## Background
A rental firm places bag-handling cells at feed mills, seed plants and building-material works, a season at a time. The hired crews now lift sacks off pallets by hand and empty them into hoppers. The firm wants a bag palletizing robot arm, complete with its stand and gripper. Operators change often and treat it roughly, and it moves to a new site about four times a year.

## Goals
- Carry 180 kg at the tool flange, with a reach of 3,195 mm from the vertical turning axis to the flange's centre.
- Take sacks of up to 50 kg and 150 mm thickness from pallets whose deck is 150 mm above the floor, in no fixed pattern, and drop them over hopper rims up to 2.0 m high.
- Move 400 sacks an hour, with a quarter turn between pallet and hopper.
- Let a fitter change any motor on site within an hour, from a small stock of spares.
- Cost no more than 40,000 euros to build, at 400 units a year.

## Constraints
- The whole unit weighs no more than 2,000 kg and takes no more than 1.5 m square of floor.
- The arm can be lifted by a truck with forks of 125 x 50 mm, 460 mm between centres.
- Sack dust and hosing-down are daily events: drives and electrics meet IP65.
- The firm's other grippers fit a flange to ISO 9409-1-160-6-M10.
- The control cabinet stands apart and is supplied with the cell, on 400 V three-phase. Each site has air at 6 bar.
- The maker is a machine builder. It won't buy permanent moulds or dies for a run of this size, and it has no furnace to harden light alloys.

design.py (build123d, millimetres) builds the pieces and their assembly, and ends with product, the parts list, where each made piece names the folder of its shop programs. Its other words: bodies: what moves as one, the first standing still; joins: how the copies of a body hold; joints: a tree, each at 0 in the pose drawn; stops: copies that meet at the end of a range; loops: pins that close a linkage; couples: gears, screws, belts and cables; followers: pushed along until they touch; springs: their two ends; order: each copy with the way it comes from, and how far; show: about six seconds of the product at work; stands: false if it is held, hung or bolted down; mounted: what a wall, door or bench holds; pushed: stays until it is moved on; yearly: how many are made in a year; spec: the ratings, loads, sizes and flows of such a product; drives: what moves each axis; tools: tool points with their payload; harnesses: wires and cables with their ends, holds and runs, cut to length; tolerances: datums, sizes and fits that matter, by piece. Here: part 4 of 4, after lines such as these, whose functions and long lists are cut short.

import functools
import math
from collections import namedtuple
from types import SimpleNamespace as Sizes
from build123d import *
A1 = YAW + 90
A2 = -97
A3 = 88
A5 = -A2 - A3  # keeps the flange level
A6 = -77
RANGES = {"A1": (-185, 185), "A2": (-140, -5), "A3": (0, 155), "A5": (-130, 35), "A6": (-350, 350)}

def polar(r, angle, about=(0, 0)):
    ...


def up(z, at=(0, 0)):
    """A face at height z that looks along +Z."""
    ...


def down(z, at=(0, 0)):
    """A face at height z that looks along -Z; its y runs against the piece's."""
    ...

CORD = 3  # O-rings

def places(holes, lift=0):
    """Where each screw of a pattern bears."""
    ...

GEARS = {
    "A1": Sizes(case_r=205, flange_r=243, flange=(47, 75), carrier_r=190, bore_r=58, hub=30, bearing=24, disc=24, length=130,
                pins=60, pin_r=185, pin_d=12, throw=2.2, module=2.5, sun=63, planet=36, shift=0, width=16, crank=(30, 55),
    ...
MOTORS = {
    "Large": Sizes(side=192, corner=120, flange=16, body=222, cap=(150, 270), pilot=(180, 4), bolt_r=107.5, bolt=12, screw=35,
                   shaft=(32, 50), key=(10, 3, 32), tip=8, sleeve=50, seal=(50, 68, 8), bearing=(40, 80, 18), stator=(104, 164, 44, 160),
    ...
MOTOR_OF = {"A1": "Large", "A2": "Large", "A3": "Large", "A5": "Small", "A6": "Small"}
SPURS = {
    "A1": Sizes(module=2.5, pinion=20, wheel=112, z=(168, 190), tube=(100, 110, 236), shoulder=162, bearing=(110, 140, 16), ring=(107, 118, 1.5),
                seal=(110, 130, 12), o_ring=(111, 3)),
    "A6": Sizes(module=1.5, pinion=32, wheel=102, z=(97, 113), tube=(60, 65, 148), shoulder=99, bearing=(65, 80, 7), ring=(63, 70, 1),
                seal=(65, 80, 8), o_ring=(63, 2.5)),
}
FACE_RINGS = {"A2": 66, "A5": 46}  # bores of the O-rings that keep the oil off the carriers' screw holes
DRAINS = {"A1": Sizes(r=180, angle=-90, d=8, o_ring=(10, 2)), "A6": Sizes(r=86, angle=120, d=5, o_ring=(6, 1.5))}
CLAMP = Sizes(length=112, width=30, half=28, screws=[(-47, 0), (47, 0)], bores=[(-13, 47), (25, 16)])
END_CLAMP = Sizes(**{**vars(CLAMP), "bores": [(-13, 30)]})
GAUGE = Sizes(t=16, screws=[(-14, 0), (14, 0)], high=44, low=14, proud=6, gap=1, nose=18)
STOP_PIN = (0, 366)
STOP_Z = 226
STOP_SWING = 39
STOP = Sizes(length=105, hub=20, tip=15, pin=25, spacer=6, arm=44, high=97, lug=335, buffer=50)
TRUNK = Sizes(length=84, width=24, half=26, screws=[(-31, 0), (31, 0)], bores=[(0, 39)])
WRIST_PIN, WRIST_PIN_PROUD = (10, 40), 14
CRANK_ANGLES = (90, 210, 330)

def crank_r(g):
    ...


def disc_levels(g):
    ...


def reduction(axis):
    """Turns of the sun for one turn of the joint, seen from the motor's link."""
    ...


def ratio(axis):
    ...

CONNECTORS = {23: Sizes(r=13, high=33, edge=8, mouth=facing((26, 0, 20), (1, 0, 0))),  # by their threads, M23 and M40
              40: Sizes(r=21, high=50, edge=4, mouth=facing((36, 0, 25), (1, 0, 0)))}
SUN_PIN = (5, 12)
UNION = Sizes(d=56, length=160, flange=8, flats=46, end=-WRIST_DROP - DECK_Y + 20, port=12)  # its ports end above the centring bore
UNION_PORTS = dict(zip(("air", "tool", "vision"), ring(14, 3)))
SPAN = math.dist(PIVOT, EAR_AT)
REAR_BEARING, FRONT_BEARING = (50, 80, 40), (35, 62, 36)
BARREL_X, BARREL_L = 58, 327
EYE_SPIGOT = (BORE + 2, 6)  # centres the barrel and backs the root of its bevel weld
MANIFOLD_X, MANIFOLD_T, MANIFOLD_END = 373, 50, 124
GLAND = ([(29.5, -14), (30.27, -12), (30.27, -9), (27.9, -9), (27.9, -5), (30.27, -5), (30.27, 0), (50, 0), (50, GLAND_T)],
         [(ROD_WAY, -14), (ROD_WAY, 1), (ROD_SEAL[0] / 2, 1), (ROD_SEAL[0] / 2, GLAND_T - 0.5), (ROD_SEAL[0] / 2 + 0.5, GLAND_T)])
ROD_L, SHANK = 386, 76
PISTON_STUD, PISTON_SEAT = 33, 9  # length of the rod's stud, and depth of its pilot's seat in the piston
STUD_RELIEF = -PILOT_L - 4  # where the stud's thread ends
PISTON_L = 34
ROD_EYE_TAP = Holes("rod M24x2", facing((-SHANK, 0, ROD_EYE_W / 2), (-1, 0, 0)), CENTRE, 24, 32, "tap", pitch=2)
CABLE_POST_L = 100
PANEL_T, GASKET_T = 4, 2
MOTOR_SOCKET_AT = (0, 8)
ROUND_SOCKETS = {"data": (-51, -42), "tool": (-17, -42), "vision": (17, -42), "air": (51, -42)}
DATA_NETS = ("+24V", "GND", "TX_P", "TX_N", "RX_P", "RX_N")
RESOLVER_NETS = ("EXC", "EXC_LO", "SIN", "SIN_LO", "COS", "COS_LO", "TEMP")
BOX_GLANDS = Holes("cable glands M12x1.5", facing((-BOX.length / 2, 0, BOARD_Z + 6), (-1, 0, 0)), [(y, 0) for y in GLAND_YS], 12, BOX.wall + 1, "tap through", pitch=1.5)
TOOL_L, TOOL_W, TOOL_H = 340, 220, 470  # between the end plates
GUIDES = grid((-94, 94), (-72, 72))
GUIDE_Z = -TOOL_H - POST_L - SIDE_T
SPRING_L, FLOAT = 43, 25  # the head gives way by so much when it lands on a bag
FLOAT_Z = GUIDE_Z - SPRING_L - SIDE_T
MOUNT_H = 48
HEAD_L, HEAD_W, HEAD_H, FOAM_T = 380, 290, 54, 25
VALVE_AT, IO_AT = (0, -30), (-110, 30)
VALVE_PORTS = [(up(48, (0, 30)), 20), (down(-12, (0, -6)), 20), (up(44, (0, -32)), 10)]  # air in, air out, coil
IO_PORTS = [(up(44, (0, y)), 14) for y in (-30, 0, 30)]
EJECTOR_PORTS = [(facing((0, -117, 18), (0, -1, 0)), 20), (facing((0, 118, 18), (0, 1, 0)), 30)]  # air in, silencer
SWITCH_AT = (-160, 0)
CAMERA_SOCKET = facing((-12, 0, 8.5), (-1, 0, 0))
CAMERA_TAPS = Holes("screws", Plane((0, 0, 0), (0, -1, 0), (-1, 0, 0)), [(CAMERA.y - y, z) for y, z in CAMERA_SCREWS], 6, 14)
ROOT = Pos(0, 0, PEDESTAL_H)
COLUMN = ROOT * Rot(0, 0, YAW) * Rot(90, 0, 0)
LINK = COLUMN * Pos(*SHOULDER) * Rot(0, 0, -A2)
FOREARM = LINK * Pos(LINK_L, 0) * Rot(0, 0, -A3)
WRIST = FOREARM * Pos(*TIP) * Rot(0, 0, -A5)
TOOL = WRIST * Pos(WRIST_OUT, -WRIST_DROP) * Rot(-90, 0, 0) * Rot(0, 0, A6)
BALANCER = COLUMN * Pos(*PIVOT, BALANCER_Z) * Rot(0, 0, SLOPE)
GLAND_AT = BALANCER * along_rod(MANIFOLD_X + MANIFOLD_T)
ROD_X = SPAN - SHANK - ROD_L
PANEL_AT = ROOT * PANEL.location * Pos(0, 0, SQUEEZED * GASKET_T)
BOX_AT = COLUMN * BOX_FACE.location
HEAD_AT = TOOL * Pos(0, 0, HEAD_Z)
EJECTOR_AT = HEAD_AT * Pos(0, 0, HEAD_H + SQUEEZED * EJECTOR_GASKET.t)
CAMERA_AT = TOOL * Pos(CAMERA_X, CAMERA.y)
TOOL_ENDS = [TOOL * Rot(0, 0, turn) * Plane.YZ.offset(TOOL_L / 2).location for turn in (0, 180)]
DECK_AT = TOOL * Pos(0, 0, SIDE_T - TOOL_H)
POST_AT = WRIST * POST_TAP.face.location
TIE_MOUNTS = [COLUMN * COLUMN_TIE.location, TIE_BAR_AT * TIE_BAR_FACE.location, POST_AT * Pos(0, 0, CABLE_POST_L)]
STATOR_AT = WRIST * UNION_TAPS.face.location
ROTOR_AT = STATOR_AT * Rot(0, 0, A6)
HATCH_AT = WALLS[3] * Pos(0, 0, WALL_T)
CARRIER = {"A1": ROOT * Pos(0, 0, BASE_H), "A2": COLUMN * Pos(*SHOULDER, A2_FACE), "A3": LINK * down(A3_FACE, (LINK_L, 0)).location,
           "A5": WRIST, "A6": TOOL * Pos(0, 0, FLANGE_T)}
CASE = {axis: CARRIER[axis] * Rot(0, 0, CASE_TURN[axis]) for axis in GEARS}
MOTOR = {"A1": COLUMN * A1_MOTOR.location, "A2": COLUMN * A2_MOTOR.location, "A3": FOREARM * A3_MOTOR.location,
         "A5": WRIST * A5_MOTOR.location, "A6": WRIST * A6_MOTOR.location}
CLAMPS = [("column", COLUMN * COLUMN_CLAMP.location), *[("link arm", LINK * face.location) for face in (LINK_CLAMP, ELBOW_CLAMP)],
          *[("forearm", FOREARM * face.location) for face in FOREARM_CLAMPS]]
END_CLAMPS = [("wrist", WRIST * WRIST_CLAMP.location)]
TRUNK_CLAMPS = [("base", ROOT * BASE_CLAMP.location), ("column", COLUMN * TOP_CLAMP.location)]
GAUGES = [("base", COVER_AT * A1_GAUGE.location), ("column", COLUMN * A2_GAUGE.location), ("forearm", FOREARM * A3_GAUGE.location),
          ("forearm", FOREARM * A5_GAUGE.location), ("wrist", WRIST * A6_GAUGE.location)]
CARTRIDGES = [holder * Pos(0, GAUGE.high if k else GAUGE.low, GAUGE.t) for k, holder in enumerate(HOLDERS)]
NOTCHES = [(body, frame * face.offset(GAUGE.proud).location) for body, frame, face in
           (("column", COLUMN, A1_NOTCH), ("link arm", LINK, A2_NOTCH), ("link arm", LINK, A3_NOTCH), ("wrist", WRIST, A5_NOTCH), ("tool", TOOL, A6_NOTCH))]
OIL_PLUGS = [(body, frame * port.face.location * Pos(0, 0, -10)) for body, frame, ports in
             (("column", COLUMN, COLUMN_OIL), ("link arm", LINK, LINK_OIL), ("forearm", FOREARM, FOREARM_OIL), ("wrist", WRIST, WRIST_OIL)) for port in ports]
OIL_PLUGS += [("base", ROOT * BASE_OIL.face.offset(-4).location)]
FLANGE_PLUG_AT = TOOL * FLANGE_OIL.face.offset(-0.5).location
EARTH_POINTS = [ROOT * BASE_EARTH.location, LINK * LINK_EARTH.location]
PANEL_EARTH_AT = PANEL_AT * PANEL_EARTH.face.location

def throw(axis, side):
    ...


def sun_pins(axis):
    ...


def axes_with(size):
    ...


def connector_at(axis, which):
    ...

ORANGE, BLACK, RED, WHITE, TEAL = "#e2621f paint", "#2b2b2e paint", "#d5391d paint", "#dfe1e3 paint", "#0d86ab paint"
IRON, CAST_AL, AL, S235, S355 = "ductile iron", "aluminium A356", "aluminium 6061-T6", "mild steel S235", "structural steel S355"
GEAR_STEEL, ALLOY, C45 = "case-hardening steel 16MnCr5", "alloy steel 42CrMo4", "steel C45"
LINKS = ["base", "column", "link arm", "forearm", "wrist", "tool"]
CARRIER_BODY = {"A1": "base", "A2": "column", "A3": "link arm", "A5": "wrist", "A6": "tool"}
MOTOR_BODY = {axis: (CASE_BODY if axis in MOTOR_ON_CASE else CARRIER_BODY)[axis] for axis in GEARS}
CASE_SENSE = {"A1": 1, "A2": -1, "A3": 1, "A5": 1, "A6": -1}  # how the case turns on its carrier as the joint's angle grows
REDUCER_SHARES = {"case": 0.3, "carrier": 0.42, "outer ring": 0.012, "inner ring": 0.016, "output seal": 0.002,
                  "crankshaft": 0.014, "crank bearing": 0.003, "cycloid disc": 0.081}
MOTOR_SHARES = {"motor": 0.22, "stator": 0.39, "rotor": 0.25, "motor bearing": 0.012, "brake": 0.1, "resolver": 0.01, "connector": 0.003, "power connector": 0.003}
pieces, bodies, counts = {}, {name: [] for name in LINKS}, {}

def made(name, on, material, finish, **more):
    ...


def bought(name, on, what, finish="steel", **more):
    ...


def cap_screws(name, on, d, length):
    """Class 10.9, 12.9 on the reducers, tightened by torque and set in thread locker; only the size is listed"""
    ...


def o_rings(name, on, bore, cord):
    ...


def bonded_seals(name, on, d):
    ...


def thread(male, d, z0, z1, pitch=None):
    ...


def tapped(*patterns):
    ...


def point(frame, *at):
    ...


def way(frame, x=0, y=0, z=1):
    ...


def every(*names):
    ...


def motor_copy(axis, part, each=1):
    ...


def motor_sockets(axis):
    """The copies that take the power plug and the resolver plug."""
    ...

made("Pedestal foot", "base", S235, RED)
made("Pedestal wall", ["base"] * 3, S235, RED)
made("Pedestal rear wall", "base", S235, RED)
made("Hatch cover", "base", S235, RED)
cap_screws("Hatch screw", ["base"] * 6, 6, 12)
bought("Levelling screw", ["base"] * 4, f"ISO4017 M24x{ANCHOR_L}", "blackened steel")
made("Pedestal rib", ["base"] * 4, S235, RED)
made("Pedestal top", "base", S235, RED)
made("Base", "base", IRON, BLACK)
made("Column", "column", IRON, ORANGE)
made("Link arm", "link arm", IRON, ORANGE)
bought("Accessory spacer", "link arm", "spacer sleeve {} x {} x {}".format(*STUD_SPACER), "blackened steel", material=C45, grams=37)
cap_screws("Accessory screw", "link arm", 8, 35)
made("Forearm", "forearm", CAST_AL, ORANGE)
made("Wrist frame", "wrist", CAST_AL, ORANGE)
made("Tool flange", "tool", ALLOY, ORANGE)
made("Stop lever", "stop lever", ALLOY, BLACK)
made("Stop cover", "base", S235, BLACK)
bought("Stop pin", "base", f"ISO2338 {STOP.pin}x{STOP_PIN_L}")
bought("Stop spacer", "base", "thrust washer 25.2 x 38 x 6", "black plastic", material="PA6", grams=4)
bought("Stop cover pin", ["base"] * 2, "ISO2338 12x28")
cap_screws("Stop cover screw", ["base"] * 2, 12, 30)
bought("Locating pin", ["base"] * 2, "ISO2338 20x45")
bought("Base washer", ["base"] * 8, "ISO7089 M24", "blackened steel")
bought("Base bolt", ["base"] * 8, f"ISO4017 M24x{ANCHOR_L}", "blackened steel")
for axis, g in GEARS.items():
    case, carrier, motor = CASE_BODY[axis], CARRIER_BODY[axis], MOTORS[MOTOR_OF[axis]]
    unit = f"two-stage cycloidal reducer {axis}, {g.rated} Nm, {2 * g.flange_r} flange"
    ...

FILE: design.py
for axis, s in SPURS.items():
    made(f"{axis} centre gear", f"{axis} centre gear", GEAR_STEEL, "steel")
    made(f"{axis} sun gear", f"{axis} centre gear", GEAR_STEEL, "steel")
    bought(f"{axis} sun pin", [f"{axis} centre gear"] * 3, "ISO2338 {}x{}".format(*SUN_PIN))
    bought(f"{axis} retaining ring", CARRIER_BODY[axis], f"plain retaining ring for shaft {s.tube[1]} x {s.ring[2]}, groove {s.ring[0]}", "blackened steel",
           material="spring steel", grams=round(s.ring[2] * s.tube[1] / 9), flexible=True)
    o_rings(f"{axis} drain O-ring", CARRIER_BODY[axis], *DRAINS[axis].o_ring)
    made(f"{axis} cable tube", CARRIER_BODY[axis], C45, "chrome")
    o_rings(f"{axis} tube O-ring", CARRIER_BODY[axis], *s.o_ring)
    for part, on in (("outer", f"{axis} centre gear"), ("inner", CARRIER_BODY[axis])):
        bought(f"{axis} gear bearing {part}", [on] * 2, "thin section bearing {} x {} x {}, radial".format(*s.bearing), material="bearing steel 100Cr6", grams=s.bearing[2] ** 2)
for axis, bore in FACE_RINGS.items():
    o_rings(f"{axis} face O-ring", CARRIER_BODY[axis], bore, CORD)
bought("A3 end cap", "link arm", "rubber-coated sealing cap 42 x 7", "black rubber", material="rubber NBR", grams=12)
bought("A5 carrier pin", ["wrist"] * 4, "ISO2338 {}x{}".format(*WRIST_PIN))
bought("A5 carrier washer", ["wrist"] * 9, "ISO7089 M10", "blackened steel")
bought("A6 drain plug", "tool", "screw plug DIN906 M10x1, magnetic", "blackened steel", material=C45, grams=4, threads=[thread(True, 10, 0, -8, 1)])
for part, on, material, grams in (("stator", "wrist", AL, 900), ("rotor", "tool", "stainless steel 304", 1100)):
    bought(f"Union {part}", on, "rotary union 56 with slip rings: air 10 mm 10 bar, 8 ways 24 V 2 A, 100 Mbit Ethernet, M12, IP65", "blackened steel", material=material, grams=grams)
cap_screws("Union screw", ["wrist"] * 2, 6, 20)
cap_screws("Tube screw", ["base"] * 4, 6, 20)
for size, m in MOTORS.items():
    on = [MOTOR_BODY[axis] for axis in axes_with(size)]
    twice = [body for body in on for _ in range(2)]
    sockets = {"power connector": on, "connector": on} if size == "Large" else {"connector": twice}
    for part, where, finish, more in (
            ("motor", on, BLACK, {"material": AL}), ("stator", on, "copper", {}), ("motor bearing", twice, "steel", {}),
            ("rotor", [f"{axis} rotor" for axis in axes_with(size)], "steel", {"threads": [thread(False, m.tip, -m.shaft[1], 24 - m.shaft[1])]}),
            ("brake", on, "blackened steel", {}), ("resolver", on, "brass", {}),
            *[(socket, carriers, "steel", {"material": "zinc"}) for socket, carriers in sockets.items()]):
        bought(f"{size} {part}", where, m.name, finish, **{"material": C45, "grams": round(1000 * m.kg * MOTOR_SHARES[part]), **more})
    o_rings(f"{size} motor O-ring", on, *m.o_ring)
    cap_screws(f"{size} motor screw", [b for b in on for _ in range(4)], m.bolt, m.screw)

bought("Oil plug", [body for body, _ in OIL_PLUGS], "screw plug DIN906 M16x1.5, magnetic", "blackened steel", material=C45, grams=12, threads=[thread(True, 16, 0, -10, 1.5)])
made("Low gauge holder", "base", S235, "brass")  # yellow zinc
made("Gauge holder", [body for body, _ in GAUGES[1:]], S235, "brass")
cap_screws("Gauge holder screw", [body for body, _ in GAUGES for _ in range(2)], 6, 20)
bought("Zeroing cartridge", [body for body, _ in GAUGES], "gauge cartridge for axis zeroing, with cap, M8x1", "brass", material="brass C360", grams=45,
       threads=[thread(True, 8, 0, -GAUGE.t, 1)])
made("Notch pin", [body for body, _ in NOTCHES], "stainless steel 303", "steel")
# The buffers take an overrun at teaching speed, and their lugs the drives' peak torque. A runaway crushes the buffer:
# halting the arm from full speed with 180 kg is missed, and buffers and lugs must still grow.
for name, on, d, stud, colour in (("A1 buffer", "base", STOP.buffer, 10, "#c8601f"), ("A2 buffer", "column", 40, 10, "#c8601f"),
                                  ("A3 buffer", "forearm", 40, 10, "#e9e2cf"), ("A5 buffer", "forearm", 30, 8, "#e9e2cf")):
    bought(name, [on] * 2, f"polyurethane stop buffer {d} x {d}, stud M{stud}", f"{colour} plastic", material="TPU", grams=round(d ** 3 / 1000) + 2 * stud, threads=[thread(True, stud, 0, -stud - 2)])
bought("Core plug", ["forearm"] * 2, "core plug DIN 443, 44", ORANGE, material="steel DC01", grams=26)

made("Rear pin", "column", ALLOY, "blackened steel")
made("Retainer", "column", C45, "zinc steel")
made("Cylinder eye", "balancer", S355, BLACK)
made("Barrel", "balancer", S355, BLACK)
made("Manifold", "balancer", S355, BLACK)
made("Gland", "balancer", IRON, BLACK)
made("Gland cap", "balancer", C45, BLACK)
made("Piston rod", "balancer rod", ALLOY, "chrome", threads=[thread(True, 24, -PISTON_STUD, STUD_RELIEF, 2), thread(True, 24, ROD_L + 28, ROD_L + 5, 2)])
made("Piston", "balancer rod", IRON, "steel", threads=[thread(False, 24, PISTON_L - PISTON_SEAT, 0, 2)])
made("Rod eye", "balancer rod", C45, BLACK, threads=tapped(ROD_EYE_TAP))
made("Front pin", "link arm", ALLOY, "zinc steel")
cap_screws("Retainer screw", "column", 16, 30)
cap_screws("Gland screw", ["balancer"] * 6, 8, 30)
cap_screws("Front pin screw", ["link arm"] * 4, 6, 16)
for name, on, size in (("Rear bearing inner", "column", REAR_BEARING), ("Rear bearing outer", "balancer", REAR_BEARING),
                       ("Front bearing inner", "link arm", FRONT_BEARING), ("Front bearing outer", "balancer rod", FRONT_BEARING)):
    bought(name, on, "sealed double-row roller bearing {} x {} x {}".format(*size), material="bearing steel 100Cr6", grams=7 * size[0])
bought("Accumulator", ["balancer"] * 2, "diaphragm accumulator 0.95 l, 330 bar, M18x1.5 with sealing ring", BLACK, material=S355, grams=3900, threads=[thread(True, 18, 0, -14, 1.5)])
bought("Filling coupling", "balancer", "hydraulic test coupling with check valve, seal and cap, M10x1, 630 bar", "blackened steel", material=C45, grams=70,
       threads=[thread(True, 10, 0, -8, 1)])
bought("Rod set screw", "balancer rod", "ISO4026 M8x10", "blackened steel")
o_rings("Piston O-ring", "balancer rod", 21, CORD)
bought("Gallery plug", "balancer", "screw plug DIN906 M10x1", material=C45, grams=4, threads=[thread(True, 10, 0, -8, 1)])
bought("Bleed plug", "balancer", "brass screw plug DIN906 M10x1", "brass", material="brass C360", grams=4, threads=[thread(True, 10, 0, -8, 1)])
bought("Gauge", "balancer", "pressure gauge 63, 0 to 400 bar, back entry M10x1", BLACK, material="stainless steel 304", grams=190, threads=[thread(True, 10, 0, -10, 1)])
bought("Gauge dial", "balancer", pieces["Gauge"]["bought"], "white plastic", material="PC", grams=10)
o_rings("Gland O-ring", "balancer", 55.5, CORD)
bought("Rod seal", "balancer", "hydraulic rod seal 36 x 46 x 7, polyurethane u-cup, 400 bar", "blue", material="polyurethane 93 shore a", grams=4.33)
bought("Rod wiper", "balancer", "rod wiper seal 36 x 44 x 7/10, nitrile in a steel case", "black rubber", material="rubber NBR", grams=12)
bought("Rod cover", "balancer", "vented disc bellows 92, 40 to 300 long, cuffs 60 and 36", "black rubber", material="rubber NBR", grams=90, flexible=True)
bought("Cuff clamp", "balancer", "low-profile band clamp 63 x 4, crimped", "steel", material="stainless steel 304", grams=4)
bought("Rod cuff clamp", "balancer", "low-profile band clamp 39 x 4, crimped", "steel", material="stainless steel 304", grams=2.4)
bought("Piston seal", "balancer rod", "hydraulic piston seal 60 x 50 x 8, polyurethane, 400 bar", "blue rubber", material="polyurethane rubber", grams=8)
bought("Piston guide ring", ["balancer rod"] * 2, "guide band 5.6 x 1.5, bronze-filled PTFE, cut from the roll", "brown plastic", material="PTFE", grams=5, flexible=True)
bought("Breather filter", "balancer", "sintered breather filter 10 micron, M10x1", "blackened steel", material="brass C360", grams=25, threads=[thread(True, 10, 0, -8, 1)])

made("Clamp half", [body for body, _ in CLAMPS for _ in range(2)], "acetal (POM)", "black plastic")
made("Clamp cover", [body for body, _ in CLAMPS + END_CLAMPS], S235, BLACK)
bought("Clamp screw", [body for body, _ in CLAMPS + END_CLAMPS for _ in range(2)], "ISO4762 M8x70", "zinc steel")
made("Wrist clamp half", ["wrist"] * 2, "acetal (POM)", "black plastic")
made("Trunk clamp cover", [body for body, _ in TRUNK_CLAMPS], S235, BLACK)
made("Trunk clamp half", [body for body, _ in TRUNK_CLAMPS for _ in range(2)], "acetal (POM)", "black plastic")
bought("Trunk clamp screw", [body for body, _ in TRUNK_CLAMPS for _ in range(2)], "ISO4762 M8x65", "zinc steel")
bought("Tie mount", ["column", "tool", "wrist"], "steel stand-off cable tie mount, stud M8", "blackened steel", material=C45, grams=45, threads=[thread(True, 8, 0, -10)])
bought("Cable post", "wrist", f"hexagon spacer M8 x {CABLE_POST_L}, male and female", "blackened steel", material=C45, grams=195,
       threads=[thread(True, 8, 0, -14), thread(False, 8, CABLE_POST_L, CABLE_POST_L - 14)])
bought("Earth washer", ["base", "link arm"], "ISO7089 M8", "zinc steel")
bought("Earth screw", ["base", "link arm"], "ISO4762 M8x12", "zinc steel")
made("Connector panel", "base", S235, BLACK)
made("Panel gasket", "base", "rubber NBR", "black rubber")
cap_screws("Panel screw", ["base"] * 6, 6, 16)
bought("Panel earth washer", "base", "ISO7089 M5", "zinc steel")
bought("Panel earth screw", "base", "ISO4762 M5x8", "zinc steel")
bought("Motor socket", "base", "modular heavy-duty bulkhead socket, size 24 B, 690 V: 15 contacts of 40 A, 10 brake contacts, leading earth contact with terminal rail",
       "dark grey paint", material="aluminium A380", grams=480)
cap_screws("Socket screw", ["base"] * 4, 4, 8)
bought("Signal socket", ["base"] * 3, "M12 panel feed-through, A-, B- or Y-coded, M20x1.5", material="brass C360", grams=60, threads=[thread(True, 20, 0, -12, 1.5)])
bought("Air union", "base", "bulkhead push-in union 10 mm, M20x1.5", material="brass C360", grams=60, threads=[thread(True, 20, 0, -12, 1.5)])
bought("Socket nut", ["base"] * 4, "panel nut M20x1.5", material="brass C360", grams=7, threads=[thread(False, 20, 0, -4, 1.5)])
made("Resolver box", "column", AL, "#3a3b3e paint")
made("Box lid", "column", AL, "#3a3b3e paint")
made("Lid gasket", "column", "rubber NBR", "black rubber")
made("Resolver board", "column", "FR4", "green")
bonded_seals("Box screw seal", ["column"] * 4, 6)
cap_screws("Box screw", ["column"] * 4, 6, 20)
cap_screws("Board screw", ["column"] * 5, 3, 8)
cap_screws("Lid screw", ["column"] * 4, 5, 16)
bought("Standoff", ["column"] * 5, "hexagon standoff M3 x 12, male and female", "brass", material="brass C360", grams=2, threads=[thread(True, 3, 0, -6), thread(False, 3, 12, 4)])
bought("Cable gland", ["column"] * 6, "EMC cable gland M12x1.5, 3 to 6.5 mm", material="brass C360", grams=14, threads=[thread(True, 12, 0, -8, 1.5)])

made("Tool top", "tool", AL, WHITE)
made("Tool side", ["tool"] * 2, AL, WHITE)
made("Tool end", ["tool"] * 2, AL, WHITE)
made("Tool deck", "tool", AL, WHITE)
made("Tie bar", "tool", AL, "aluminium")
made("Post", ["tool"] * 4, AL, "aluminium")
made("Guide plate", "tool", AL, WHITE)
made("Camera bracket", "tool", AL, "aluminium")
made("Guide rod", ["head"] * 4, C45, "chrome")
made("Float spring", ["tool"] * 4, "spring steel", "blackened steel")
made("Float plate", "head", AL, WHITE)
made("Suction head", "head", AL, WHITE)
made("Head gasket", "head", "rubber NBR", "black rubber")
made("Ejector gasket", "head", "rubber NBR", "black rubber")
made("Sieve plate", "head", AL, BLACK)
made("Foam skirt", "head", "foam", "black foam")
bought("Flange washer", ["tool"] * 6, "ISO7089 M10", "blackened steel")
bought("Bracket washer", ["tool"] * 2, "ISO7089 M6", "zinc steel")
bought("Tool dowel", "tool", "ISO2338 10x20")
bought("Guide bush", ["tool"] * 4, "flanged sintered bush 16 x 20 x 32", "bronze", material="sintered bronze", grams=12)
bought("Rubber mount", ["head"] * 6, "rubber mount 50 x 48, M8 stud and tapped hole", "black rubber", material="rubber NR", grams=150,
       threads=[thread(True, 8, 0, -10), thread(False, 8, MOUNT_H, MOUNT_H - 11)])
bought("Valve", "tool", "2/2 solenoid valve 24 V 4 W, normally open, 10 mm push-in", "aluminium", material=AL, grams=380)
bought("Junction box", "tool", "sensor and actuator junction box 24 V, M12", "black plastic", material="PA6", grams=160)
bought("Ejector", "head", "multi-stage vacuum ejector with inlet filter and silencer, 6 bar, 1,200 l/min", "aluminium", material=AL, grams=650)
bought("Vacuum switch", "head", "vacuum switch 24 V, M10x1, M8 plug", material="stainless steel 304", grams=45, threads=[thread(True, 10, 0, -8, 1)])
bought("Camera", "tool", "3D camera 330 long, 24 V 24 W, Ethernet", TEAL, material=AL, grams=1700, threads=tapped(CAMERA_TAPS))
bought("Camera window", "tool", pieces["Camera"]["bought"], "#16232b plastic", material="PC", grams=200)
bought("Camera fins", "tool", pieces["Camera"]["bought"], BLACK, material=AL, grams=500)
for name, on, count, d, length in (
        ("Flange screw", "tool", 6, 10, 35), ("Top screw", "tool", 8, 6, 30), ("End screw", "tool", 30, 6, 20), ("Tie bar screw", "tool", 2, 6, 25),
        ("Deck screw", "tool", 6, 6, 25), ("Unit screw", "tool", 4, 4, 45), ("Upper post screw", "tool", 4, 8, 25), ("Lower post screw", "tool", 4, 8, 25),
        ("Bracket screw", "tool", 2, 6, 25), ("Camera screw", "tool", 2, 6, 25), ("Guide screw", "head", 4, 8, 25), ("Mount screw", "head", 6, 8, 20),
        ("Ejector screw", "head", 2, 4, 45), ("Sieve screw", "head", 10, 5, 16)):
    cap_screws(name, [on] * count, d, length)

# Dowel pins (m6, set in retaining compound) and the rims of the shaft seals grip by an oversize that is not drawn
walls = every("Pedestal wall", "Pedestal rear wall")
joins = [
    *[[copy, plate, "weld"] for copy in walls + every("Pedestal rib") for plate in ("Pedestal top-1", "Pedestal foot-1")],  # MAG fillets
    *[[walls[k - 1], walls[k], "weld"] for k in range(4)],
    *[[copy, walls[k // 2 * 2], "weld"] for k, copy in enumerate(every("Pedestal rib"))],
    ["Barrel-1", "Cylinder eye-1", "weld"], ["Barrel-1", "Manifold-1", "weld"],
    *[[copy, "Pedestal top-1", "press"] for copy in every("Locating pin")],
    *[[copy, "Forearm-1", "press"] for copy in every("Core plug", "A3 input seal")],
    *[[copy, "Column-1", "press"] for copy in every("A1 tube seal", "A2 input seal", "Rear pin")],
    *[[copy, "Wrist frame-1", "press"] for copy in every("A6 tube seal", "A5 input seal", "A5 carrier pin")],
    *[[copy, f"{axis} centre gear-1", "press"] for axis in SPURS for copy in every(f"{axis} gear bearing outer", f"{axis} sun gear", f"{axis} sun pin")],
    *[[copy, link, "press"] for copy, link in zip(every("Notch pin"), every("Column", "Link arm", "Link arm", "Wrist frame", "Tool flange"))],
    *[[copy, "Base-1", "press"] for copy in every("Stop pin", "Stop cover pin")],
    *[[copy, "Guide plate-1", "press"] for copy in every("Guide bush")],
    ["A6 cable tube-1", "Tool flange-1", "press"], ["Rod wiper-1", "Gland cap-1", "press"], ["Tool dowel-1", "Tool top-1", "press"],
    ["Rear bearing outer-1", "Cylinder eye-1", "press"], ["Front bearing outer-1", "Rod eye-1", "press"], ["A3 end cap-1", "A3 carrier-1", "press"],
    ["Rod cover-1", "Gland cap-1", "press"], ["Cuff clamp-1", "Rod cover-1", "crimp"], ["Rod cuff clamp-1", "Rod cover-1", "crimp"],
    ["Foam skirt-1", "Sieve plate-1", "glue"],
]


# ---------------------------------------------------------------- motion
def hinge(name, on, moves, frame, sense=1, **more):
    return {"name": name, "type": "hinge", "on": on, "moves": moves, "at": point(frame), "axis": way(frame, z=sense), **more}


POSE = {"A1": A1, "A2": A2, "A3": A3, "A5": A5, "A6": A6}
STROKE = [BARREL_X + EYE_SPIGOT[1] + PISTON_L - ROD_X, MANIFOLD_X + MANIFOLD_T + GLAND[0][0][1] - ROD_X]
joints = [hinge(axis, LINKS[k], LINKS[k + 1], CARRIER[axis], -1 if axis in ("A2", "A5") else 1, range=[end - POSE[axis] for end in RANGES[axis]])
          for k, axis in enumerate(GEARS)]
joints += [
    hinge("balancer swing", "column", "balancer", BALANCER),
    {"name": "balancer stroke", "type": "slide", "on": "balancer", "moves": "balancer rod", "at": point(GLAND_AT), "axis": way(GLAND_AT), "range": STROKE},
    hinge("trailing stop", "base", "stop lever", ROOT * Pos(*STOP_PIN, STOP_Z), range=[-STOP_SWING, STOP_SWING]),
    {"name": "float", "type": "slide", "on": "tool", "moves": "head", "at": point(TOOL, *GUIDES[0], GUIDE_Z), "axis": [0, 0, 1], "range": [0, FLOAT]},
]
# Power flows from rotor to pinion, planets, cranks, discs and case; the couples are listed backward, from the joint
couples = []
for axis, g in GEARS.items():
    sense, rotor = CASE_SENSE[axis], f"{axis} rotor"
    sun, sun_copy = (f"{axis} centre gear", f"{axis} sun gear-1") if axis in SPURS else (rotor, f"{axis} pinion-1")
    output = f"{axis} {'carrier' if MOTOR_OF[axis] == 'Small' else 'case'}-1"
    couples += [{"follows": f"{axis} disc {k}", "drive": axis, "ratio": -sense * g.pins, "between": [f"{axis} cycloid disc-{k}", output], "unit": True} for k in (1, 2)]
    for k, angle in enumerate(CRANK_ANGLES, 1):
        crank = f"{axis} crank {k}"
        joints.append(hinge(crank, CARRIER_BODY[axis], crank, CARRIER[axis] * Pos(*polar(crank_r(g), angle), g.hub)))
        couples.append({"follows": crank, "drive": f"{axis} disc 1", "ratio": -1, "between": [f"{axis} crankshaft-{k}", f"{axis} cycloid disc-1"], "unit": True})
    for k, side in ((1, 1), (2, -1)):
        wheel = f"{axis} disc {k}"
        joints.append(hinge(wheel, f"{axis} crank 1", wheel, CARRIER[axis] * Pos(0, crank_r(g), disc_levels(g)[k - 1]) * throw(axis, side)))
    joints.append(hinge(rotor, MOTOR_BODY[axis], rotor, CARRIER[axis] * Pos((CARRIER[axis].inverse() * MOTOR[axis]).position)))
    turns = -sense * (reduction(axis) - (axis in SPURS))
    couples.append({"follows": sun, "drive": f"{axis} crank 1", "ratio": turns / (sense * g.pins), "between": [sun_copy, f"{axis} crankshaft-1"],
                    **({"planet": True} if axis == "A3" else {})})
    if axis in SPURS:
        joints.append(hinge(sun, CARRIER_BODY[axis], sun, CARRIER[axis] * Pos(0, 0, SPURS[axis].z[1])))
        couples.append({"follows": rotor, "drive": sun, "ratio": sense * ratio(axis) / turns, "between": [f"{axis} pinion-1", f"{sun}-1"], "planet": True})

# Rated: the motor's standstill torque x ratio x 0.8, or the reducer's rating if that is less. Peak: three times the first or 2.5 times the second.
# Stretched out with 180 kg, and 50 kg on the forearm, A3 holds 3,960 N m and A5 780. A2 holds 10,250, of which the counterbalance takes 7,410;
# in no pose is more than 4,550 left to the drive. The counterbalance is listed as a free linkage, without its force
MOTOR_NM = {"Large": 36, "Small": 11}
SPEEDS = {"A1": 105, "A2": 107, "A3": 114, "A5": 173, "A6": 242}
drives = [{"joint": axis, "by": motor_copy(axis, "stator") + motor_copy(axis, "rotor"), "rated": min(round(0.8 * MOTOR_NM[MOTOR_OF[axis]] * ratio(axis)), g.rated),
           "peak": min(round(2.4 * MOTOR_NM[MOTOR_OF[axis]] * ratio(axis)), 2.5 * g.rated), "speed": SPEEDS[axis], "brake": True} for axis, g in GEARS.items()]


# ---------------------------------------------------------------- order of assembly
def put(copies, frame=None, travel=0, toward=(0, 0, 1), **more):
    """A step. The copies come from the frame's +z, or from its -z if the travel is negative."""
    copies = ([copies] if copies[0] == "@" or copies[-1].isdigit() else every(copies)) if isinstance(copies, str) else copies
    if frame is None:
        return {"put": copies, **more}
    return {"put": copies, "from": way(frame, *(math.copysign(1, travel) * v for v in toward)), "travel": abs(travel), **more}


def group(name, *steps):
    return {"group": name, "steps": list(steps)}


def reducer_group(axis, *more):
    unit = every(*(f"{axis} {part}" for part in REDUCER_SHARES))
    return group(f"{axis} reducer", put(unit), put(f"{axis} O-ring", CASE[axis], 70), *more)


def gear_group(axis):
    bearings = [put([f"{axis} gear bearing {part}-{k}" for part in ("outer", "inner")], CASE[axis], -60) for k in (2, 1)]
    pins = [put(copy, at, 20) for copy, at in zip(every(f"{axis} sun pin"), sun_pins(axis))]
    return group(f"{axis} centre gear", put(f"{axis} centre gear"), *bearings, put(f"{axis} sun gear", CASE[axis], -30), *pins)


def fit_reducer(axis):
    return [put(f"@{axis} reducer", CASE[axis], -260), put(f"{axis} case screw", CASE[axis], -70)]


def fit_motor(axis):
    unit = [copy for part in MOTOR_SHARES if "connector" not in part for copy in motor_copy(axis, part, 1 + (part == "motor bearing"))] + motor_sockets(axis)
    return [group(f"{axis} motor", put(unit), put(f"{axis} pinion", MOTOR[axis], -70), put(f"{axis} pinion seal", MOTOR[axis], -20),
                  put(f"{axis} pinion screw", MOTOR[axis], -150)),
            put(motor_copy(axis, "motor O-ring"), MOTOR[axis], 30), put(f"@{axis} motor", MOTOR[axis], 420), put(motor_copy(axis, "motor screw", 4), MOTOR[axis], 280)]


def small_parts(body):
    return [put(f"{name}-{k + 1}", at, 40) for name, spots in (("Oil plug", OIL_PLUGS), ("Notch pin", NOTCHES))
            for k, (on, at) in enumerate(spots) if on == body]


def gauge_steps(body):
    holders, bolts = every("Low gauge holder", "Gauge holder"), every("Gauge holder screw")
    return [step for k, (on, pad) in enumerate(GAUGES) if on == body
            for step in (put(holders[k], pad, 30), put(bolts[2 * k:2 * k + 2], pad, 50), put(f"Zeroing cartridge-{k + 1}", CARTRIDGES[k], 40))]


def clamp_steps(closing):
    """Lays the lower halves, or closes the clamps over the cables."""
    halves, covers = every("Trunk clamp half", "Clamp half", "Wrist clamp half"), every("Trunk clamp cover", "Clamp cover")
    bolts, steps = every("Trunk clamp screw", "Clamp screw"), []
    for k, (_, pad) in enumerate(TRUNK_CLAMPS + CLAMPS + END_CLAMPS):
        steps.append(put(halves[2 * k + closing], pad, 30))
        steps += [put(covers[k], pad, 20), put(bolts[2 * k:2 * k + 2], pad, 72)] * closing
    return steps


def end_steps(k):
    return [put(f"Tool end-{k + 1}", TOOL_ENDS[k], 30), put(every("End screw")[15 * k:15 * k + 15], TOOL_ENDS[k], 30)]


ALONG_X, ALONG_Y = (1, 0, 0), (0, 1, 0)
BY_REAR_END = [-300 * v for v in way(TOOL, *ALONG_X)]  # the way out of the tool's box
order = [
    gear_group("A1"),
    group("A1 tube", put("A1 cable tube"), put("A1 tube O-ring", ROOT, 240)),
    reducer_group("A1", put("@A1 tube", ROOT, -250), put("Tube screw", ROOT, -30), put("@A1 centre gear", ROOT, 120), put("A1 retaining ring", ROOT, 60)),
    group("column", put("Column"), put("A1 tube seal", ROOT, -160), put("A2 input seal", MOTOR["A2"], 40), put("Rear pin", COLUMN, 70),
          *small_parts("column"), *gauge_steps("column"), *fit_reducer("A1")),
    put("Base"), *small_parts("base"), put("A1 drain O-ring", ROOT, 40), put("@column", ROOT, 200), put("A1 carrier screw", ROOT, -200),
    put("A1 buffer", ROOT, 125), put("Stop pin", ROOT, 135), put("Stop spacer", ROOT, 125), put("Stop lever", ROOT, 120), put("Stop cover pin", ROOT, 30),
    put("Stop cover", ROOT, 20), put("Stop cover screw", ROOT, 40), *gauge_steps("base"),
    reducer_group("A2"),
    group("link arm", put("Link arm"), *small_parts("link arm"), put("Accessory spacer", LINK, 20), put("Accessory screw", LINK, 50), *fit_reducer("A2")),
    put("A2 buffer", COLUMN, 60), put("A2 face O-ring", COLUMN, 30), put("@link arm", COLUMN, 250), put("A2 carrier screw", COLUMN, -150),
    reducer_group("A3", put("A3 end cap", CARRIER["A3"], -20)), reducer_group("A5"),
    group("forearm", put("Forearm"), put("Core plug", FOREARM, 30), put("A3 input seal", MOTOR["A3"], 40), *small_parts("forearm"),
          put("A3 buffer", FOREARM, 40), put("A5 buffer", FOREARM, -40), *fit_reducer("A3"), *fit_reducer("A5"), *gauge_steps("forearm")),
    put("@forearm", LINK, -200), put("A3 carrier screw", LINK, 150),
    gear_group("A6"),
    group("flange", put("Tool flange"), put("A6 cable tube", TOOL, 40), put("A6 tube O-ring", TOOL, 160), put("A6 drain O-ring", TOOL, 20),
          put("A6 drain plug", FLANGE_PLUG_AT, 20), *small_parts("tool")),
    reducer_group("A6", put("@flange", TOOL, -180), put("A6 carrier screw", TOOL, -90), put("@A6 centre gear", TOOL, 100), put("A6 retaining ring", TOOL, 50)),
    group("wrist", put("Wrist frame"), put("A5 input seal", MOTOR["A5"], 40), put("A6 tube seal", TOOL, 40), *small_parts("wrist"), *fit_reducer("A6"),
          *gauge_steps("wrist"), put("A5 carrier pin", WRIST, 30), put("A5 face O-ring", WRIST, 20)),
    put("@wrist", WRIST, -250), put("A5 carrier washer", WRIST, -50), put("A5 carrier screw", WRIST, -90),

    put(every("Union stator", "Union rotor"), STATOR_AT, 220), put("Union screw", STATOR_AT, 40), put("Cable post", POST_AT, 30), put("Tie mount-3", POST_AT, 30),
    *[step for axis in GEARS for step in fit_motor(axis)],
    group("piston", put("Piston rod"), put("Piston O-ring", GLAND_AT, -40), put("Piston", GLAND_AT, -50), put("Piston seal", GLAND_AT, -40),
          put("Piston guide ring-1", GLAND_AT, -20), put("Piston guide ring-2", GLAND_AT, 20)),
    group("gland cap", put("Gland cap"), put("Rod wiper", GLAND_AT, 20)),
    group("rod cover", put("Rod cover"), put("Cuff clamp", GLAND_AT, -10), put("Rod cuff clamp", GLAND_AT, 10)),
    group("gland", put("Gland"), put("Rod seal", GLAND_AT, 20), put("Gland O-ring", GLAND_AT, -20)),
    group("rod eye", put("Rod eye"), put(every("Front bearing outer", "Front bearing inner"), BALANCER, 50)),
    group("counterbalance", put("Barrel"), put("Cylinder eye", GLAND_AT, -30), put("Manifold", GLAND_AT, 40),
          put(every("Rear bearing outer", "Rear bearing inner"), BALANCER, 80), put("@piston", GLAND_AT, 380), put("@gland", GLAND_AT, 140),
          put("@gland cap", GLAND_AT, 140), put("Gland screw", GLAND_AT, 50), put("@rod cover", GLAND_AT, 90), put("@rod eye", GLAND_AT, 50),
          put("Accumulator", GLAND_AT, -30), put("Breather filter", BALANCER, -20, ALONG_Y), put("Bleed plug", BALANCER, 20),
          put("Filling coupling", BALANCER, -20, ALONG_Y), put("Gallery plug", BALANCER, 20, ALONG_Y), put("Rod set screw", BALANCER, 20, ALONG_Y),
          put(every("Gauge", "Gauge dial"), BALANCER, 30)),
    # It is pinned in empty, with the link arm upright. Charging it, oiling the gears and zeroing the axes are no steps here
    put("@counterbalance", BALANCER, 200, turn={"at": point(BALANCER), "axis": way(BALANCER), "angle": -11}),
    put("Retainer", BALANCER, 40), put("Retainer screw", BALANCER, 50), put("Front pin", BALANCER, 120), put("Front pin screw", BALANCER, 30),
    put("Resolver box", BOX_AT, 100), put("Box screw seal", BOX_AT, 80), put("Box screw", BOX_AT, 80),
    put("Standoff", BOX_AT, 70), put("Cable gland", BOX_AT, -30, ALONG_X),
    put("Resolver board", BOX_AT, 60), put("Board screw", BOX_AT, 60),
    group("camera", put(every("Camera", "Camera window", "Camera fins")), put("Camera bracket", TOOL, -30, ALONG_X), put("Camera screw", TOOL, -40, ALONG_X)),
    group("head", put("Suction head"), put("Head gasket", TOOL, -20), put("Sieve plate", TOOL, -20), put("Sieve screw", TOOL, -20), put("Foam skirt", TOOL, -20),
          put("Ejector gasket", TOOL, 20), put("Ejector", TOOL, 20), put("Ejector screw", TOOL, 60), put("Vacuum switch", TOOL, 20), put("Rubber mount", TOOL, 20)),
    group("guide", put("Guide plate"), put("Guide bush", TOOL, 30), put("Post", TOOL, 20), put("Lower post screw", TOOL, -40), put("Guide rod", TOOL, 70),
          put("Float spring", TOOL, -60), put("Float plate", TOOL, -20), put("Guide screw", TOOL, -40), put("@head", TOOL, -40), put("Mount screw", TOOL, 22)),
    group("deck", put("Tool deck"), put("Valve", TOOL, 30), put("Junction box", TOOL, 30), put("Unit screw", TOOL, 60)),
    # The tool goes on and off as one; its rear end plate is the door to the flange screws and to the plugs of the rotary union.
    group("tool", put("Tool top"), put("Tool dowel", TOOL, 30), put("Tool side", TOOL, -30), put("Top screw", TOOL, 40), put("Tie bar", TOOL, -300),
          put("Tie bar screw-1", TOOL, -40, ALONG_Y), put("Tie bar screw-2", TOOL, 40, ALONG_Y), put("Tie mount-2", TIE_MOUNTS[1], 240),
          put("@deck", TOOL, -80), put("Deck screw", TOOL, -40), put("@guide", TOOL, -40), put("Upper post screw", path=[[0, 0, 80], BY_REAR_END]),
          *end_steps(0), put("@camera", TOOL_ENDS[0], 40), put("Bracket washer", TOOL_ENDS[0], 20), put("Bracket screw", TOOL_ENDS[0], 40)),
    put("@tool", TOOL, -60), *[put(name, path=[[0, 0, -60], BY_REAR_END]) for name in ("Flange washer", "Flange screw")],
    group("panel", put("Connector panel"), put("Motor socket", PANEL_AT, 30), put("Socket screw", PANEL_AT, 50), put("Signal socket", PANEL_AT, 30),
          put("Air union", PANEL_AT, 30), put("Socket nut", PANEL_AT, -30), put("Panel earth washer", PANEL_AT, -20), put("Panel earth screw", PANEL_AT, -20)),
    put("Panel gasket", PANEL_AT, 20), put("@panel", PANEL_AT, 50), put("Panel screw", PANEL_AT, 30),
    *[put(f"Earth {part}-{k + 1}", at, 30) for k, at in enumerate(EARTH_POINTS) for part in ("washer", "screw")],
    *clamp_steps(closing=False), put("Tie mount-1", COLUMN, -30),
    *clamp_steps(closing=True), *end_steps(1),
    put("Lid gasket", BOX_AT, 20), put("Box lid", BOX_AT, 20), put("Lid screw", BOX_AT, 30),
    group("pedestal", put("Pedestal top"), put("Pedestal rib", ROOT, -30), *[put(copy, ROOT, -30) for copy in walls], put("Pedestal foot", ROOT, -30),
          put("Locating pin", ROOT, 40), put("Levelling screw", ROOT, 40), put("Hatch cover", HATCH_AT, 20), put("Hatch screw", HATCH_AT, 20)),
    put("@pedestal", ROOT, -60), *[put(every(name)[k:k + 2], ROOT, 70) for k in (0, 2, 4, 6) for name in ("Base washer", "Base bolt")],
]


# ---------------------------------------------------------------- wiring
# The controller's cabinet, with its fuses, stop button and contactors, stands apart. It feeds the sockets of the base:
#   400 V three-phase from one servo amplifier an axis, 22.5 A (A1 to A3) or 7.5 A (A5, A6) without end: motor socket, motor cables
#   protective earth: 16 mm2 to the base's screw; from the socket's earth contact a core to each motor, and 4 mm2 to the panel and the link arm
#   24 V from one brake output an axis, 1.2 A or 0.7 A; the brakes close when it drops: the same socket and plugs
#   24 V 0.5 A and RS-422 for the resolver board, which makes 5 V and 3.3 V: data socket, data cable
#   the board excites and reads each motor's resolver and temperature sensor: resolver cables
#   24 V 0.3 A, valve output and vacuum input: tool socket, tool cable, slip rings, junction box
#   24 V 1 A and Ethernet for the camera: camera socket, camera cable, slip rings
#   6 bar air for the ejector: air union, hose, rotary union, valve
def end(copy, by, mouth, **more):
    return {"on": copy, "by": by, "at": point(mouth), "out": way(mouth), "row": way(mouth, *ALONG_X), **more}


def held(copy, clamp, pad, bore=0):
    return {"by": copy, "at": point(pad, clamp.bores[bore][0], 0, clamp.half), "along": way(pad, *ALONG_Y)}


def led(frame, *spots):
    return [point(frame, *spot) for spot in spots]


def cable(kind, start, finish, nets, colours, amps, **more):
    cores = [[net, str(k + 1), str(k + 1), colour, load] for k, (net, colour, load) in enumerate(zip(nets, colours, amps))]
    return {"kind": kind, "from": start, "to": finish, "cores": cores, **more}


def motor_cables(k, axis):
    """A core of 6 mm2 bears 30 A, and 18 A with all five axes loaded at once, which the controller's thermal model keeps to.
    A large motor's brake has a cable of its own."""
    large = MOTOR_OF[axis] == "Large"
    power = [[f"{axis}_{net}", str(3 * k + n), pin, colour, 22.5 if large else 7.5] for n, (net, pin, colour) in enumerate(zip("UVW", "126", ("brown", "black", "grey")), 1)]
    power.append([f"{axis}_PE", f"PE{k + 1}", "3", "green-yellow", 0])
    brake = [[f"{axis}_{net}", str(2 * k + n), pin, colour, 1.2 if large else 0.7] for n, (net, pin, colour) in enumerate(zip(("BRAKE", "BRAKE_0V"), "45", ("white", "blue")), 16)]
    kinds = [("4x6 screened robot cable 600 V", power), ("2x0.5 robot cable 600 V", brake)] if large else [("6x1.5 screened robot cable 600 V", power + brake)]
    return [{"kind": kind, "from": "motors", "to": f"{axis} power", "cores": cores} for kind, cores in kinds]


def tool_lines(starts, finishes):
    """The air hose, the tool cable and the camera cable."""
    (air, tool, vision) = ({"from": start, "to": finish} for start, finish in zip(starts, finishes))
    return [{**HOSE, **air}, {"kind": "screened Ethernet and power robot cable", "d": 6.5, "amps": 1, **vision},
            cable("4x0.34 white robot cable", *tool.values(), ("TOOL_24V", "VALVE", "TOOL_0V", "VACUUM"), ("brown", "white", "blue", "black"), [0.3] * 4, colour="white")]


def union_ends(copy, frame, face):
    plugs = (("fitting", {}), ("M12 4", {"keyed": "B-coded"}), ("M12 8", {"keyed": "Y-coded"}))
    return {name: end(copy, by, frame * Pos(*spot) * face.location, **more) for name, spot, (by, more) in zip(UNION_ENDS, UNION_PORTS.values(), plugs)}


def in_conduit(*via, size=36):
    return {"via": list(via), "cover": f"conduit {size}"}


def tied(*via):
    return {"via": list(via), "cover": "ties"}


DIN_47100 = ("white", "brown", "green", "yellow", "grey", "pink", "blue", "red")
HOSE = {"kind": "blue PU hose", "d": 10, "colour": "blue"}
UNION_ENDS = [f"union {name}" for name in UNION_PORTS]
panel_ends = {name: PANEL_AT * down(PANEL_T - 12, spot).location for name, spot in ROUND_SOCKETS.items()}
valve_ends, io_ends = ([DECK_AT * Pos(*at) * mouth.location for mouth, _ in ports] for at, ports in ((VALVE_AT, VALVE_PORTS), (IO_AT, IO_PORTS)))
ends = {
    "motors": end("Motor socket-1", "heavy-duty 32", PANEL_AT * down(PANEL_T - 8, MOTOR_SOCKET_AT).location, amps=40, mm2=6),
    **{name: end(f"Signal socket-{k + 1}", f"M12 {pins}", panel_ends[name], keyed=f"{code}-coded")
       for k, (name, pins, code) in enumerate((("data", 8, "A"), ("tool", 4, "B"), ("vision", 8, "Y")))},
    "air": end("Air union-1", "fitting", panel_ends["air"]),
    **{f"{axis} power": end(motor_sockets(axis)[0], f"M{plug} 6", connector_at(axis, 0) * CONNECTORS[plug].mouth.location, keyed=f"label {axis}")
       for axis in GEARS for plug in [MOTORS[MOTOR_OF[axis]].plug]},
    **{f"{axis} resolver": end(motor_sockets(axis)[1], "M17 8", connector_at(axis, 1) * CONNECTORS[23].mouth.location, keyed=f"label {axis}") for axis in GEARS},
    **{f"J{k}": {"board": "Resolver board-1", "ref": f"J{k}", "keyed": "its gland stands opposite", "fitted_in_place": True} for k in range(1, 7)},
    "earth": {"on": "Earth screw-2", "by": "ring M8", "at": point(EARTH_POINTS[1], 0, 0, 1.6), "out": way(LINK, 1, -0.5, 0.5), "row": way(LINK)},
    "panel earth": {"on": "Panel earth screw-1", "by": "ring M5", "at": point(PANEL_EARTH_AT, 0, 0, 1), "out": way(PANEL_EARTH_AT, -1, 0, 1), "row": way(PANEL_EARTH_AT),
                    "after": "Panel earth screw-1"},
    **union_ends("Union stator-1", STATOR_AT, up(UNION.flange + UNION.port)),
}
CLAMP_NAMES = ("column", "shoulder", "elbow", "arm 1", "arm 2", "arm 3")
holds = {
    **{name: held(f"Trunk clamp half-{2 * k + 1}", TRUNK, TRUNK_CLAMPS[k][1]) for k, name in enumerate(("base", "top"))},
    **{name: held(f"Clamp half-{2 * k + 1}", CLAMP, CLAMPS[k][1]) for k, name in enumerate(CLAMP_NAMES)},
    **{f"{name} tool": held(f"Clamp half-{2 * k + 1}", CLAMP, CLAMPS[k][1], 1) for k, name in enumerate(CLAMP_NAMES)},
    "wrist": held("Wrist clamp half-1", END_CLAMP, END_CLAMPS[0][1]),
    **{f"gland {k + 1}": {"by": f"Cable gland-{k + 1}", "at": point(BOX_AT * at, 0, 0, 6), "along": way(BOX_AT * at)} for k, at in enumerate(places(BOX_GLANDS))},
    "left": {"tie": "Tie mount-1", "at": point(TIE_MOUNTS[0], 0, 0, 38), "along": way(COLUMN, *ALONG_Y)},
    "post": {"tie": "Tie mount-3", "at": point(TIE_MOUNTS[2], 0, 0, 38), "along": way(WRIST, 0.6, -0.2, -0.6)},
    "fan": {"at": point(COLUMN, -310, 470, -250), "along": way(COLUMN, -1, -0.2, 0)},
    "split": {"at": point(COLUMN, 0, 764, 0), "along": way(ROOT)},
}
runs = [
    *[[name, length, "base"] for name, length in (("motors", 175), ("data", 200), ("tool", 190), ("vision", 190), ("air", 240))],
    ["motors", 150, "panel earth"],
    ["base", 775, *led(ROOT, (0, 36, 115), (0, 0, 220), (0, 0, 440)), "top", 36, "split"],
    ["split", 340, *led(COLUMN, (-15, 815, -12), (-85, 845, -75)), "A1 power"],
    ["split", 330, *led(COLUMN, (-15, 815, -12), (-80, 845, -70)), "A1 resolver"],
    {"via": ["split", 375, *led(COLUMN, (10, 835, -30), (45, 855, -130)), "left"], "cover": "braid"},
    ["left", 475, *led(COLUMN, (50, 535, -212), (135, 430, -190)), "A2 power"],
    ["left", 450, *led(COLUMN, (85, 560, -205), (160, 485, -190)), "A2 resolver"],
    {"via": ["left", 500, *led(COLUMN, (-20, 560, -215)), "fan"], "cover": "braid"},
    *[["fan", length, f"gland {k}", 75, f"J{k}"] for k, length in enumerate((180, 170, 165, 160, 165, 170), 1)],
    in_conduit("split", 885, *led(COLUMN, (-15, 865, 5), (-130, 905, 10), (-275, 775, -20), (-328, 580, -25), (-345, 465, 30)), "column"),
    tied("split", 700, *led(COLUMN, (-45, 820, 35), (-165, 825, 55), (-280, 720, 45), (-335, 580, 35), (-372, 490, 60)), "column tool"),
    in_conduit("column", 1130, *led(COLUMN, (-290, 430, 270), (-50, 400, 330), (220, 465, 300), (340, 610, 250)), "shoulder"),
    tied("column tool", 1130, *led(COLUMN, (-310, 430, 295), (-50, 400, 365), (210, 480, 330), (315, 610, 255)), "shoulder tool"),
    in_conduit("shoulder", 1186, *led(LINK, (400, -20, 260), (1050, -14, 268)), "elbow", 810, *led(FOREARM, (10, -60, 315), (10, 120, 365), (90, 225, 340), (195, 175, 260)), "arm 1"),
    ["shoulder", 165, *led(LINK, (95, -50, 238), (70, -110, 225)), "earth"],
    tied("shoulder tool", 1186, *led(LINK, (400, 18, 256), (1050, 20, 254)), "elbow tool", 800, *led(FOREARM, (-20, -60, 298), (-15, 130, 335), (90, 245, 295), (210, 185, 215)), "arm 1 tool"),
    *[["arm 1", 735, *led(FOREARM, (385, 85, 180), (405, 160, 70), (290, 150, -130)), f"A3 {plug}"] for plug in ("power", "resolver")],
    in_conduit("arm 1", 220, "arm 2", 550, "arm 3"),
    tied("arm 1 tool", 208, "arm 2 tool", 552, "arm 3 tool"),
    in_conduit("arm 3", 445, *led(WRIST, (30, 0, 235), (150, -45, 195)), "wrist", size=23),
    *[["wrist", length, *led(WRIST, (270, -20, 60), (345, 40, 55)), f"A6 {plug}"] for plug, length in (("power", 275), ("resolver", 325))],
    *[["wrist", length, *led(WRIST, (210, -50, 40), (180, -30, -20), (170, 0, -120)), f"A5 {plug}"] for plug, length in (("power", 390), ("resolver", 410))],
    tied("arm 3 tool", 500, *led(WRIST, (0, 45, 225), (150, 65, 140)), "post"),
    *[["post", length, name] for name, length in zip(UNION_ENDS, (150, 110, 96))],
]
# The trunk is clamped untwisted with A1 at 0, and its cables lie loose on the axis for 0.53 m: 350 degrees a metre.
cables = [
    *[entry for k, axis in enumerate(GEARS) for entry in motor_cables(k, axis)],
    *[cable("8x0.14 screened twisted-pair robot cable", f"J{k + 2}", f"{axis} resolver", [*(f"{axis}_{net}" for net in RESOLVER_NETS), "GND"], DIN_47100, [0.05] * 8)
      for k, axis in enumerate(GEARS)],
    cable("8x0.14 screened twisted-pair robot cable", "data", "J1", DATA_NETS, DIN_47100, (0.5, 0.5, *[0.05] * 4)),
    *tool_lines(UNION_PORTS, UNION_ENDS),
]
tool_harness = {
    "name": "Tool lines", "after": "Tie mount-1", "cables": tool_lines(UNION_ENDS, ("valve", "box", "camera")),
    "ends": {**union_ends("Union rotor-1", ROTOR_AT, down(UNION.end - UNION.port)), "valve": end("Valve-1", "fitting", valve_ends[0]),
             "box": end("Junction box-1", "M12 4", io_ends[2]), "camera": end("Camera-1", "M12 8", CAMERA_AT * CAMERA_SOCKET.location)},
    "holds": {"bar": {"tie": "Tie mount-2", "at": point(TIE_MOUNTS[1], 0, 0, 34), "along": way(TOOL)}},
    "runs": [*[[name, length, "bar"] for name, length in zip(UNION_ENDS, (258, 218, 218))], ["bar", 170, "valve"], ["bar", 205, "box"],
             ["bar", 540, *led(TOOL, (50, 20, -305), (100, 50, -220), (105, 70, -130), (108, 130, -100), (95, 150, -30)), "camera"]],
}


def lead(name, kind, start, finish, length, *spots):
    """A ready-made lead or a hose between two units of the tool."""
    return {"name": name, "after": "Tie mount-1", "ends": {"a": start, "b": finish}, "runs": [["a", length, *led(TOOL, *spots), "b"]],
            "cables": [{**kind, "from": "a", "to": "b"}]}


SENSOR_LEAD = {"kind": "ready-made M8 sensor cable", "d": 4, "amps": 0.2}
harnesses = [
    {"name": "Cable set", "after": "Tie mount-1", "ends": ends, "holds": holds, "runs": runs, "cables": cables,
     "wires": [["PE", f"motors.PE{k}", f"{name}.1", "4 mm2 flex green-yellow"] for k, name in ((6, "earth"), (7, "panel earth"))]},
    tool_harness,
    lead("Ejector hose", HOSE, end("Valve-1", "fitting", valve_ends[1]), end("Ejector-1", "fitting", EJECTOR_AT * EJECTOR_PORTS[0][0].location),
         350, (0, -100, -TOOL_H - 75), (0, -195, FLOAT_Z + 30)),
    lead("Valve lead", SENSOR_LEAD, end("Junction box-1", "M8 3", io_ends[1]), end("Valve-1", "M8 3", valve_ends[2]), 220, (-55, -30, 150 - TOOL_H)),
    lead("Switch lead", SENSOR_LEAD, end("Junction box-1", "M8 4", io_ends[0]), end("Vacuum switch-1", "M8 4", HEAD_AT * Pos(*SWITCH_AT, HEAD_H + 50)),
         355, (-130, -25, 125 - TOOL_H), (-152, -25, 10 - TOOL_H)),
]

def level_move(a1, a2, a3, a6, seconds, give=0):
    """A move to these axis angles, with the flange kept level."""
    return {"move": {"A1": a1 - A1, "A2": a2 - A2, "A3": a3 - A3, "A5": -a2 - a3 - A5, "A6": a6 - A6, "float": give}, "seconds": seconds}


product = {
    "name": "Five-axis bag palletizing robot, 180 kg, 3,195 mm reach, with pedestal and suction tool",
    "yearly": 400,
    "pieces": pieces, "bodies": bodies, "joins": joins, "joints": joints, "couples": couples, "drives": drives, "order": order, "harnesses": harnesses,
    "loops": [{"between": ["balancer rod", "link arm"], "at": point(BALANCER, SPAN, 0, 0), "axis": way(BALANCER)}],
    # The five axes end at the controller's limits; buffers and the trailing stop stand 1 to 12 degrees beyond them, and A6 has none.
    "followers": [{"joint": "trailing stop", "between": ["Stop lever-1", "Column-1"], "pushed": True}],
    "stops": [*[{"joint": "trailing stop", "at": side * STOP_SWING, "between": ["Stop lever-1", buffer]} for side, buffer in zip((-1, 1), every("A1 buffer"))],
              {"joint": "balancer stroke", "at": STROKE[0], "between": ["Piston-1", "Cylinder eye-1"]},
              {"joint": "balancer stroke", "at": STROKE[1], "between": ["Piston-1", "Gland-1"]},
              {"joint": "float", "at": 0, "between": ["Guide rod-1", "Guide bush-1"]},
              {"joint": "float", "at": FLOAT, "between": ["Float plate-1", "Guide bush-1"]}],
    "springs": [{"copy": f"Float spring-{k + 1}", "from": ["tool", point(TOOL, *spot, GUIDE_Z)], "to": ["head", point(TOOL, *spot, GUIDE_Z - SPRING_L)]}
                for k, spot in enumerate(GUIDES)],
    "tools": [{"on": "Tool flange-1", "at": point(TOOL), "payload_kg": 180}],
    "show": [level_move(A1 - 25, -48, 112, A6 + 25, 1.4), level_move(A1 - 25, -47.5, 112, A6 + 25, 0.3, 15), level_move(A1 - 25, -85, 88, A6 + 25, 1),
             level_move(-145, -70, 62, A6 + 205, 2), {"move": {}, "seconds": 0.3}, level_move(A1, A2, A3, A6, 2.2)],
    # This pair is screwed together, has its pin holes reamed through both, and is marked as a set; so are the wrist frame and its bought A5 carrier.
    "tolerances": {"together": [["Base", "Stop cover"]]},
    "stands": False, "mounted": ["Pedestal foot-1"],  # by eight M24 resin anchors, which belong to the floor and are left out
    # IP65 holds for motors, gear rooms, plugs and resolver box; the castings' hollows are open and drained
    "spec": {"grams": 1098000 + 660000 + 38000, "volts": 400, "ip": 65, "mates": [["Tool flange-1", "PCD 160"]],
             "loads": [{"on": "Tool flange-1", "newtons": 1766}, {"on": "Suction head-1", "newtons": 490}]},
}
